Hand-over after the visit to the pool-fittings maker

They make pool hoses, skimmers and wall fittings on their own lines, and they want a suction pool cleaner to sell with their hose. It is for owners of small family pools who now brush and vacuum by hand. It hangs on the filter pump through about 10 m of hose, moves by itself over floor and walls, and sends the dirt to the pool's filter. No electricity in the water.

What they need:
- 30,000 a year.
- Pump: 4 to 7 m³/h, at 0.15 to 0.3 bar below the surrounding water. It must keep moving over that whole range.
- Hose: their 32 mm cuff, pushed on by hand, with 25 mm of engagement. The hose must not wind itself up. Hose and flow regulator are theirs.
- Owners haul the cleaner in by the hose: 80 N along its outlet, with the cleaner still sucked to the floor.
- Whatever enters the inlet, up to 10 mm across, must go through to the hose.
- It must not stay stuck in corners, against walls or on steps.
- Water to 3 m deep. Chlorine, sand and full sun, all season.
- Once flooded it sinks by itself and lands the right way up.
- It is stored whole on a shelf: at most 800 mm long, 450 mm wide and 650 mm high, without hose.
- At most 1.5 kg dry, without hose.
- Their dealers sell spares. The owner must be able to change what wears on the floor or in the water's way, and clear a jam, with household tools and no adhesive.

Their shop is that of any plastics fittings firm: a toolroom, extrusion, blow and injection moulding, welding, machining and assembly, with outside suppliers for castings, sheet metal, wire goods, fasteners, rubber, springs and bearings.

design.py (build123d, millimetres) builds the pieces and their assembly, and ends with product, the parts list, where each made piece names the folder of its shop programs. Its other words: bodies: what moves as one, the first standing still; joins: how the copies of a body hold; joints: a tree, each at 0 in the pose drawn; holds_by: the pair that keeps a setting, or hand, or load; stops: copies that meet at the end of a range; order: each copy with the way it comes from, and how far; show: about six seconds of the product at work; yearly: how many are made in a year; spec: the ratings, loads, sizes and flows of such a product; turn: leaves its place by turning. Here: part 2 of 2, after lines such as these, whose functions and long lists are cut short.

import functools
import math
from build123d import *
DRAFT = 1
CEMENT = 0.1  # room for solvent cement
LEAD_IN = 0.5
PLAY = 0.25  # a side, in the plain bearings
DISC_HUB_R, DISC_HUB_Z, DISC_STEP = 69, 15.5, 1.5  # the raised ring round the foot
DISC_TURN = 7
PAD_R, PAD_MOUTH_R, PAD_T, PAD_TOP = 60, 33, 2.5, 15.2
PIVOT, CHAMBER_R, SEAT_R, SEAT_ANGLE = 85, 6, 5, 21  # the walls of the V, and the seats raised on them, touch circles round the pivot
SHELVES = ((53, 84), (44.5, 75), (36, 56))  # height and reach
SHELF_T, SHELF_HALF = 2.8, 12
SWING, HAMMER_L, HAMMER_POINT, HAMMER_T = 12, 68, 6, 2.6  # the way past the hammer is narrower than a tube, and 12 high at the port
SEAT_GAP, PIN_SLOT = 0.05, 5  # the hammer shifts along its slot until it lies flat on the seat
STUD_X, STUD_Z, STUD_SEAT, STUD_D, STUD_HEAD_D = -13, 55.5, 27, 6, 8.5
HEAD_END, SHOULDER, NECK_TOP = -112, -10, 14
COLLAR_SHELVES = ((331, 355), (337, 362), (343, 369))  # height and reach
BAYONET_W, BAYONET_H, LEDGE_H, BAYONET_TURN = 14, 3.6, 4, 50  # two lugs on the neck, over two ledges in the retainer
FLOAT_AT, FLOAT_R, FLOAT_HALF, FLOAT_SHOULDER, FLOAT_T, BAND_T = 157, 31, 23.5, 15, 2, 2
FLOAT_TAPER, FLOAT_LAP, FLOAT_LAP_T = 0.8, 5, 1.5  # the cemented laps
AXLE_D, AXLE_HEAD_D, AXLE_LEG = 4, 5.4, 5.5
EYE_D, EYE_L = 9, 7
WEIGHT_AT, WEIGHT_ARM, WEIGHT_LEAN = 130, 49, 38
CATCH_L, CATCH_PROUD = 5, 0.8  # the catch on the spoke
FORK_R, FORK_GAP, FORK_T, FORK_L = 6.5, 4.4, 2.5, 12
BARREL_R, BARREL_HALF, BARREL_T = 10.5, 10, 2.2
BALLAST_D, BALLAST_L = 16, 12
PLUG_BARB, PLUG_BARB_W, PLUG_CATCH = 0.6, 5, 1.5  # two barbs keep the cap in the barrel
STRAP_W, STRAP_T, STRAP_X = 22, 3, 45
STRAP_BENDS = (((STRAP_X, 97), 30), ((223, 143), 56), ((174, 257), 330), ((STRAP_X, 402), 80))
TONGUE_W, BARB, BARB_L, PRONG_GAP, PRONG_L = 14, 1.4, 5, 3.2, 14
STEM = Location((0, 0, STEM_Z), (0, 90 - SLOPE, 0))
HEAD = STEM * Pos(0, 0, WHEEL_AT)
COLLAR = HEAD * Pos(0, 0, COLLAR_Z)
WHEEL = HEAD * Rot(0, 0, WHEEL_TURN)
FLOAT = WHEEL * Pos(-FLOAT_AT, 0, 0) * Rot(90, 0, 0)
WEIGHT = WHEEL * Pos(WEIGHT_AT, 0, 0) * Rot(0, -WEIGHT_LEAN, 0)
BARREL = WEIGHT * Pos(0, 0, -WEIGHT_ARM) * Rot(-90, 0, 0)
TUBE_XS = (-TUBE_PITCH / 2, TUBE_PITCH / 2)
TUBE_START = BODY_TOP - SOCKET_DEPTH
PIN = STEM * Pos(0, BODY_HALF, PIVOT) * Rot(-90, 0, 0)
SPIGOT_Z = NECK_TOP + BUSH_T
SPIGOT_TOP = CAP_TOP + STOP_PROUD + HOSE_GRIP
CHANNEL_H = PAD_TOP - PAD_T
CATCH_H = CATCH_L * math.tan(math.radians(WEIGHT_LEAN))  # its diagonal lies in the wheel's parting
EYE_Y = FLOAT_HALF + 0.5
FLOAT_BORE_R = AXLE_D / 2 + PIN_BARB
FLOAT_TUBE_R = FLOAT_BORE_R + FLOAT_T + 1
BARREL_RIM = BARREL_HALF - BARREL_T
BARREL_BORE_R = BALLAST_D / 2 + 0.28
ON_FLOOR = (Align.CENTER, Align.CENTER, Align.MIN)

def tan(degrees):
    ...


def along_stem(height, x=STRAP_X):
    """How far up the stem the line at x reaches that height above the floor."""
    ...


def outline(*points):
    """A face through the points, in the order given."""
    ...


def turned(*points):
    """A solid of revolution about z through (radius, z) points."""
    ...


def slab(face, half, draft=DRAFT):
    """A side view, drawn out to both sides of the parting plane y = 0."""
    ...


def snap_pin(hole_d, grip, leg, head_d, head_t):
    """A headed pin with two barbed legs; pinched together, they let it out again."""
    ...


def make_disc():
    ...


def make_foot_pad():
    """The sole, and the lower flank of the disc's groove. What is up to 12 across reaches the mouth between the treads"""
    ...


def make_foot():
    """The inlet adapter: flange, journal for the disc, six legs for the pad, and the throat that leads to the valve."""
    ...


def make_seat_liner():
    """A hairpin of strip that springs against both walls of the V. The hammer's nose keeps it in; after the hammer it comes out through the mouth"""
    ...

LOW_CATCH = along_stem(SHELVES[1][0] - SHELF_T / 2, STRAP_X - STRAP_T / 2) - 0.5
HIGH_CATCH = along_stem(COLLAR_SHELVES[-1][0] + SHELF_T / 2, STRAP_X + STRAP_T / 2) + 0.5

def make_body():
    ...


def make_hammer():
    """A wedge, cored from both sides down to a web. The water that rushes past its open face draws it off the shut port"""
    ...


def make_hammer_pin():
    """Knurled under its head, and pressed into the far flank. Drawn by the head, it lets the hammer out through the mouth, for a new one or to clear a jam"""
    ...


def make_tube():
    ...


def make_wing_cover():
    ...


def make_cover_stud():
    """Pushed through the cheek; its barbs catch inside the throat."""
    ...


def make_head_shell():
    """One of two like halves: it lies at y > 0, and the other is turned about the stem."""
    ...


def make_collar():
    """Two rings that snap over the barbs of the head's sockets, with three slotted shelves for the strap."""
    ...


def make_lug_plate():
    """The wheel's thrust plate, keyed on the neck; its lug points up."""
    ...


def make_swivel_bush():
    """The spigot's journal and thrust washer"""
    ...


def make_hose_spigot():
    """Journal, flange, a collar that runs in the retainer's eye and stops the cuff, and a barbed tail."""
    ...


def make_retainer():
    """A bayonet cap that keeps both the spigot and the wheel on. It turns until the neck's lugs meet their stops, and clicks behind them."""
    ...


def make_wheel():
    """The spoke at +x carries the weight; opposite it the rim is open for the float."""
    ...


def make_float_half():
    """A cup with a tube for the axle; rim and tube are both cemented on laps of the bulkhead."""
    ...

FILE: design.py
def make_float_band():
    """The bulkhead that parts the cups into two sealed rooms; one lap enters each cup's rim, and one takes its tube."""
    face, top = BAND_T / 2, BAND_T / 2 + FLOAT_LAP
    rim, tube = FLOAT_R - FLOAT_T - CEMENT / 2, FLOAT_TUBE_R + CEMENT / 2
    lean = FLOAT_LAP * FLOAT_TAPER / (FLOAT_HALF - FLOAT_T - face)
    half = [(FLOAT_BORE_R + 1, face), (tube, face), (tube + 0.1, top - 0.4), (tube + 0.4, top), (tube + FLOAT_LAP_T - 0.1, top), (tube + FLOAT_LAP_T, face),
            (rim - FLOAT_LAP_T - 0.1, face), (rim - FLOAT_LAP_T, top), (rim - lean - 0.3, top), (rim - lean, top - 0.4), (rim, face), (FLOAT_R, face)]
    with BuildPart() as band:
        add(turned(*half, *[(r, -z) for r, z in half[::-1]]))
    return band.part


def make_float_axle():
    """It also ties the two ends of the rim together."""
    with BuildPart() as axle:
        add(snap_pin(AXLE_D, 2 * (EYE_Y + EYE_L) + PLAY, AXLE_LEG, AXLE_HEAD_D, 1.5))
        fillet(axle.edges().group_by(Axis.Z)[-1], 0.8)
    return axle.part


def fork_gap(top=FORK_R + 4):
    """The gap between the cheeks, flared at its mouth; below FORK_L a web ties them."""
    half = [(FORK_GAP / 2 + CATCH_PROUD + 0.3 + top * tan(DRAFT), top), (FORK_GAP / 2 + CATCH_PROUD + 0.3, FORK_R + 2), (FORK_GAP / 2 + 0.12, FORK_R - 2), (FORK_GAP / 2, -8), (1, 23 - WEIGHT_ARM)]
    with BuildPart() as gap:
        with BuildSketch(Plane.YZ):
            add(outline(*half, *[(-y, z) for y, z in half[::-1]]))
        extrude(amount=2 * FORK_R, both=True)
        add(slab(outline((-0.8, -FORK_L), (-1.3, -WEIGHT_ARM), (1.3, -WEIGHT_ARM), (0.8, -FORK_L)), FORK_R, 0), mode=Mode.SUBTRACT)
    return gap.part


def barrel_window(side, reach=BARREL_R + 1):
    """Takes a barb of the cap, and lets the barrel flood"""
    with BuildPart() as window:
        with BuildSketch(Plane.YZ.offset(side * (BARREL_BORE_R - 1))):
            with Locations((BARREL_RIM - PLUG_CATCH - 1, -WEIGHT_ARM)):
                Rectangle(2.1, PLUG_BARB_W + 2 * PLAY)
        extrude(amount=side * (reach - BARREL_BORE_R + 1))
    return window.part


def make_weight_holder():
    """A fork that snaps over the lugs of a spoke, with a barrel for the ballast at its end."""
    cheek, rim = FORK_GAP / 2 + FORK_T, BARREL_RIM
    with BuildSketch() as side:
        with Locations((0, 2)):
            Circle(FORK_R)
        add(outline((-FORK_R, 2), (-FORK_R, -14), (-3.8, 6 - WEIGHT_ARM), (3.8, 6 - WEIGHT_ARM), (FORK_R, -14), (FORK_R, 2)))
    with BuildPart() as barrel:
        add(turned((0, -BARREL_HALF), (BARREL_R - 0.2, -BARREL_HALF), (BARREL_R, 0), (BARREL_R - 0.15, rim), (0, rim)))
        fillet(barrel.edges().group_by(Axis.Z)[0], 2.5)
    with BuildPart() as holder:
        add(slab(side.sketch, cheek + 1, 3))
        with BuildSketch(Plane.YZ):
            half = [(cheek, 2 * FORK_R), (cheek, -10), (1.8, 13 - WEIGHT_ARM), (1.8, -WEIGHT_ARM)]
            add(outline(*half, *[(-y, z) for y, z in half[::-1]]))
        extrude(amount=2 * FORK_R, both=True, mode=Mode.INTERSECT)
        add(fork_gap(), mode=Mode.SUBTRACT)
        Box(CATCH_L + PLAY, 4 * cheek, CATCH_H + PLAY, mode=Mode.SUBTRACT)
        with Locations(Pos(0, 0, -WEIGHT_ARM) * Rot(-90, 0, 0)):
            add(barrel.part)
            add(turned((0, -rim), (BALLAST_D / 2 + 0.1, -rim), (BARREL_BORE_R, rim), (0, rim)), mode=Mode.SUBTRACT)
        add([barrel_window(1), barrel_window(-1)], mode=Mode.SUBTRACT)
    return holder.part


def make_ballast():
    with BuildPart() as slug:
        Cylinder(BALLAST_D / 2, BALLAST_L, align=ON_FLOOR)
    return slug.part


def make_weight_cap():
    """Its barbs snap into the barrel's windows. It needn't be tight: the ballast is stainless."""
    plug = BARREL_BORE_R - 0.08
    depth = 2 * BARREL_RIM - BALLAST_L - 0.45  # room for a slug that is sawn long
    with BuildPart() as barbs:
        add(turned((plug - 1, -depth), (plug - 0.3, -depth), (plug + PLUG_BARB, -PLUG_CATCH - 0.3), (plug + PLUG_BARB, -PLUG_CATCH), (plug - 1, -PLUG_CATCH)))
        Box(2 * BARREL_R, PLUG_BARB_W, 2 * depth, mode=Mode.INTERSECT)
    with BuildPart() as cap:
        add(turned((0, 0), (plug - 1.5, 0), (plug - 1.4, -depth), (plug - 0.15, -depth), (plug, 0), (BARREL_R - 0.15, 0), (BARREL_R - 0.2, BARREL_T), (0, BARREL_T)))
        fillet(cap.edges().group_by(Axis.Z)[-1], 1.6)
        add(barbs.part)
    return cap.part


# ---------------------------------------------------------------- bumper strap
STRAP_START = along_stem(SHELVES[0][0] + SHELF_T / 2) + STRAP_T / 2
STRAP_END = along_stem(COLLAR_SHELVES[0][0] - SHELF_T / 2) - STRAP_T / 2


def strap_section(width):
    """Thickest along its middle, where the mould parts."""
    edge = STRAP_T / 2 - width / 2 * tan(DRAFT)
    half = [(STRAP_T / 2, 0), (edge, width / 2 - 0.6), (edge - 0.6, width / 2)]
    half += [(-x, y) for x, y in half[::-1]]
    return outline(*half, *[(x, -y) for x, y in half[-2:0:-1]])


def tongue(root, catch, end):
    """It fills its slots. A barb on each edge lies behind a square ledge, and only pinching both frees it"""
    half = [(TONGUE_W / 2, root - 3 * end), (TONGUE_W / 2, catch), (TONGUE_W / 2 + BARB, catch), (TONGUE_W / 2 + BARB, catch + end), (TONGUE_W / 2 - LEAD_IN, catch + end * BARB_L)]
    with BuildPart() as part:
        with BuildSketch(Plane.YZ.offset(STRAP_X)):
            add(outline(*half, *[(-y, z) for y, z in half[::-1]]))
        extrude(amount=STRAP_T, both=True)
        with BuildSketch(Plane.XY.offset(root)):
            with Locations((STRAP_X, 0)):
                add(strap_section(STRAP_W))
        extrude(amount=catch - root + 2 * end * BARB_L, mode=Mode.INTERSECT)
    return part.part


def prong_gap(catch, end, reach=STRAP_T):
    """Parts a tongue into two prongs"""
    with BuildPart() as gap:
        with BuildSketch(Plane.YZ.offset(STRAP_X + STRAP_T / 2)):
            SlotCenterPoint((0, catch), (0, catch - end * (PRONG_L - PRONG_GAP / 2)), PRONG_GAP)
        extrude(amount=-reach, taper=-0.5)
    return gap.part


STRAP_TONGUES = ((STRAP_START, LOW_CATCH, -1), (STRAP_END, HIGH_CATCH, 1))


def make_strap():
    """Bows under the tubes, so that no step of the pool can get between wheel and disc."""
    with BuildLine(Plane.XZ) as path:
        FilletPolyline((STRAP_X, STRAP_START), *[corner for corner, _ in STRAP_BENDS], (STRAP_X, STRAP_END), radius=[radius for _, radius in STRAP_BENDS])
    with BuildPart() as strap:
        with BuildSketch(Plane.XY.offset(STRAP_START)):
            with Locations((STRAP_X, 0)):
                add(strap_section(STRAP_W))
        sweep(path=path.wire())
        for root, catch, end in STRAP_TONGUES:
            add(tongue(root, catch, end))
            add(prong_gap(catch, end), mode=Mode.SUBTRACT)
    return strap.part


if __name__ == "__main__":
    tube, shell, stud, cup = make_tube(), make_head_shell(), make_cover_stud(), make_float_half()
    assembly = Compound(children=[
        Location() * make_foot(),  # Foot-1
        Location() * make_foot_pad(),  # Foot pad-1
        Rot(0, 0, DISC_TURN) * make_disc(),  # Disc-1
        STEM * make_body(),  # Valve body-1
        STEM * Pos(0, 0, -SEAT_GAP / 2) * make_seat_liner(),  # Seat liner-1
        STEM * Pos(0, 0, PIVOT) * Rot(0, -SWING / 2, 0) * make_hammer(),  # Hammer-1
        PIN * make_hammer_pin(),  # Hammer pin-1
        Location() * make_wing_cover(),  # Wing cover-1
        *[Pos(STUD_X, side * STUD_SEAT, STUD_Z) * Rot(-90 * side, 0, 0) * stud for side in (-1, 1)],  # Cover stud
        STEM * Pos(TUBE_XS[0], 0, TUBE_START) * tube,  # Upper tube-1
        STEM * Pos(TUBE_XS[1], 0, TUBE_START) * tube,  # Lower tube-1
        *[HEAD * Rot(0, 0, turn) * shell for turn in (0, 180)],  # Head shell
        COLLAR * make_collar(),  # Tube collar-1
        HEAD * Pos(0, 0, SHOULDER) * make_lug_plate(),  # Lug plate-1
        HEAD * Pos(0, 0, NECK_TOP) * make_swivel_bush(),  # Swivel bush-1
        HEAD * Pos(0, 0, SPIGOT_Z) * make_hose_spigot(),  # Hose spigot-1
        HEAD * make_retainer(),  # Retainer-1
        WHEEL * make_wheel(),  # Deflector wheel-1
        *[FLOAT * Rot(turn, 0, 0) * cup for turn in (0, 180)],  # Float half
        FLOAT * make_float_band(),  # Float bulkhead-1
        FLOAT * Pos(0, 0, EYE_Y + EYE_L) * make_float_axle(),  # Float axle-1
        WEIGHT * make_weight_holder(),  # Weight holder-1
        BARREL * Pos(0, 0, -BARREL_RIM) * make_ballast(),  # Ballast-1
        BARREL * Pos(0, 0, BARREL_RIM) * make_weight_cap(),  # Weight cap-1
        STEM * make_strap(),  # Bumper strap-1
    ])


def spot(place, x=0, y=0, z=0):
    return list((place * Pos(x, y, z)).position)


def way(place, sign=1):
    return list(Plane(place).z_dir * sign)


# The cleaner has no motor, cable or board: its only supply is the suction of the pool's filter pump.
# Hose and flow regulator come loose in the box and are left out: the design ends at the spigot
UP_STEM = way(STEM)
WHITE, GREY, DARK, RED = "#f4f5f2 plastic", "#9cabb9 plastic", "#454d4d plastic", "#d5391f plastic"
product = {
    "name": "Suction pool cleaner",
    "yearly": 30000,
    # Each resin is a grade stabilised against sunlight and chlorine; only the base resin is named
    "pieces": {
        "Foot": {"folder": "foot", "material": "ASA", "finish": WHITE},
        "Foot pad": {"folder": "foot_pad", "material": "TPU", "finish": GREY},
        "Disc": {"folder": "disc", "material": "TPU", "finish": GREY},
        "Valve body": {"folder": "valve_body", "material": "ASA", "finish": WHITE},
        "Seat liner": {"folder": "seat_liner", "material": "stainless steel 316", "finish": "stainless steel"},
        "Hammer": {"folder": "hammer", "material": "acetal (POM)", "finish": DARK},
        "Hammer pin": {"folder": "hammer_pin", "material": "stainless steel 316", "finish": "stainless steel"},
        "Wing cover": {"folder": "wing_cover", "material": "ASA", "finish": WHITE},
        "Cover stud": {"folder": "cover_stud", "material": "PP", "finish": WHITE},
        "Upper tube": {"folder": "tube", "material": "PVC", "finish": "#6f7a84 plastic"},
        "Lower tube": {"folder": "tube", "material": "PVC", "finish": "#e6eef0 plastic"},
        "Head shell": {"folder": "head_shell", "material": "ASA", "finish": DARK},
        "Tube collar": {"folder": "tube_collar", "material": "PP", "finish": RED},
        "Lug plate": {"folder": "lug_plate", "material": "ASA", "finish": "#6a7072 plastic"},
        "Swivel bush": {"folder": "swivel_bush", "material": "HDPE", "finish": WHITE},
        "Hose spigot": {"folder": "hose_spigot", "material": "acetal (POM)", "finish": "#d5dade plastic"},
        "Retainer": {"folder": "retainer", "material": "PP", "finish": DARK},
        "Deflector wheel": {"folder": "deflector_wheel", "material": "PP", "finish": DARK},
        "Float half": {"folder": "float_half", "material": "ASA", "finish": WHITE},
        "Float bulkhead": {"folder": "float_bulkhead", "material": "ASA", "finish": RED},
        "Float axle": {"folder": "float_axle", "material": "acetal (POM)", "finish": DARK},
        "Weight holder": {"folder": "weight_holder", "material": "PP", "finish": RED},
        "Ballast": {"folder": "ballast", "material": "stainless steel 316", "finish": "stainless steel"},
        "Weight cap": {"folder": "weight_cap", "material": "PP", "finish": RED},
        "Bumper strap": {"folder": "bumper_strap", "material": "HDPE", "finish": RED},
    },
    "bodies": {
        "body": ["Foot-1"],
        "disc": ["Disc-1"],
        "hammer": ["Hammer-1"],
        "spigot": ["Hose spigot-1"],
        "wheel": ["Deflector wheel-1", "Float axle-1", "Weight holder-1", "Ballast-1", "Weight cap-1"],
        "float": ["Float half-1", "Float half-2", "Float bulkhead-1"],
    },
    # Glue is solvent cement, of the transition kind where PVC meets ASA.
    "joins": [
        ["Valve body-1", "Foot-1", "glue"],
        ["Hammer pin-1", "Valve body-1", "press"],
        ["Foot pad-1", "Foot-1", "snap"],
        *[[f"Cover stud-{n}", "Foot-1", "snap"] for n in (1, 2)],
        *[[tube, socket, "glue"] for tube in ("Upper tube-1", "Lower tube-1") for socket in ("Valve body-1", "Head shell-1", "Head shell-2")],
        ["Head shell-1", "Head shell-2", "glue"],
        *[[piece, f"Head shell-{n}", how] for piece, how in (("Tube collar-1", "snap"), ("Lug plate-1", "glue"), ("Retainer-1", "snap")) for n in (1, 2)],
        ["Bumper strap-1", "Valve body-1", "snap"],
        ["Bumper strap-1", "Tube collar-1", "snap"],
        ["Float axle-1", "Deflector wheel-1", "snap"],
        *[[f"Float half-{n}", "Float bulkhead-1", "glue"] for n in (1, 2)],
        ["Weight holder-1", "Deflector wheel-1", "snap"],
        ["Weight cap-1", "Weight holder-1", "snap"],
    ],
    "joints": [
        {"name": "disc", "type": "hinge", "on": "body", "moves": "disc", "at": [0, 0, DISC_HUB_Z], "axis": [0, 0, 1]},
        {"name": "hammer", "type": "hinge", "on": "body", "moves": "hammer", "at": spot(STEM, 0, 0, PIVOT), "axis": [0, 1, 0], "range": [0, SWING], "holds_by": "load"},  # it also shifts 0.5 on its slot
        {"name": "hose swivel", "type": "hinge", "on": "body", "moves": "spigot", "at": spot(HEAD, 0, 0, NECK_TOP), "axis": UP_STEM},
        {"name": "deflector wheel", "type": "hinge", "on": "body", "moves": "wheel", "at": spot(HEAD), "axis": UP_STEM, "holds_by": "load"},  # under water the float stays uppermost
        {"name": "float", "type": "hinge", "on": "wheel", "moves": "float", "at": spot(FLOAT), "axis": way(FLOAT)},
    ],
    "stops": [{"joint": "hammer", "at": at, "between": ["Hammer-1", "Seat liner-1"]} for at in (0, SWING)],
    "order": [
        {"put": ["Foot-1"]},
        {"group": "valve", "steps": [
            {"put": ["Valve body-1"]},
            {"put": ["Seat liner-1"], "from": way(STEM, -1), "travel": 90},
            {"put": ["Hammer-1"], "from": way(STEM, -1), "travel": 90},
            {"put": ["Hammer pin-1"], "from": [0, 1, 0], "travel": 55},
        ]},
        {"put": ["@valve"], "from": UP_STEM, "travel": 30},
        {"put": ["Disc-1"], "from": [0, 0, -1], "travel": 25},
        {"put": ["Foot pad-1"], "from": [0, 0, -1], "travel": 20},
        {"put": ["Wing cover-1"], "from": [0, 0, 1], "travel": 90},
        {"put": ["Cover stud-1"], "from": [0, -1, 0], "travel": 20},
        {"put": ["Cover stud-2"], "from": [0, 1, 0], "travel": 20},
        {"put": ["Upper tube-1", "Lower tube-1"], "from": UP_STEM, "travel": 35},
        {"put": ["Bumper strap-1"], "from": UP_STEM, "travel": 35},
        {"group": "head", "steps": [
            {"put": ["Head shell-1"]},
            {"put": ["Head shell-2"], "from": [0, -1, 0], "travel": 20},
            {"put": ["Tube collar-1"], "from": way(STEM, -1), "travel": 45},
        ]},
        {"put": ["@head"], "from": UP_STEM, "travel": 45},
        {"put": ["Lug plate-1"], "from": UP_STEM, "travel": 35},
        {"put": ["Swivel bush-1"], "from": UP_STEM, "travel": 25},
        {"put": ["Hose spigot-1"], "from": UP_STEM, "travel": 25},
        {"group": "float", "steps": [
            {"put": ["Float bulkhead-1"]},
            {"put": ["Float half-1"], "from": way(FLOAT), "travel": 10},
            {"put": ["Float half-2"], "from": way(FLOAT, -1), "travel": 10},
        ]},
        {"group": "weight", "steps": [
            {"put": ["Weight holder-1"]},
            {"put": ["Ballast-1"], "from": way(BARREL), "travel": 25},
            {"put": ["Weight cap-1"], "from": way(BARREL), "travel": 10},
        ]},
        {"group": "wheel", "steps": [
            {"put": ["Deflector wheel-1"]},
            {"put": ["@float"], "from": UP_STEM, "travel": 45},
            {"put": ["Float axle-1"], "from": way(FLOAT), "travel": 75},
            {"put": ["@weight"], "from": way(WEIGHT, -1), "travel": 25},
        ]},
        {"put": ["@wheel"], "from": UP_STEM, "travel": 80},
        {"put": ["Retainer-1"], "turn": {"at": spot(HEAD), "axis": UP_STEM, "angle": BAYONET_TURN}, "from": UP_STEM, "travel": 70},
    ],
    "show": [
        {"move": {"hammer": SWING * (throw % 2), "disc": 4 * throw, "hose swivel": -7.5 * throw, "deflector wheel": 7.5 * throw, "float": 30 * throw}, "seconds": 0.125, "steady": True}
        for throw in range(1, 49)
    ],
    "spec": {
        "grams": 1300,
        "depth_m": 3,
        "use": "pool, outdoor, wet",
        # The hose drags the cleaner off the floor against the disc's suction.
        "loads": [{"on": "Hose spigot-1", "newtons": 80, "way": UP_STEM}],
        # The filter pump draws 4 to 7 m3/h along the floor, between the pad's treads, and through whichever tube the hammer leaves open.
        "flows": [{"of": "water", "bar": 0.3, "in": [PAD_R - 2, 0, CHANNEL_H / 2], "out": spot(HEAD, 0, 0, SPIGOT_TOP - 3), "open": {"hammer": at}, "bore": 12} for at in (0, SWING)],
    },
}
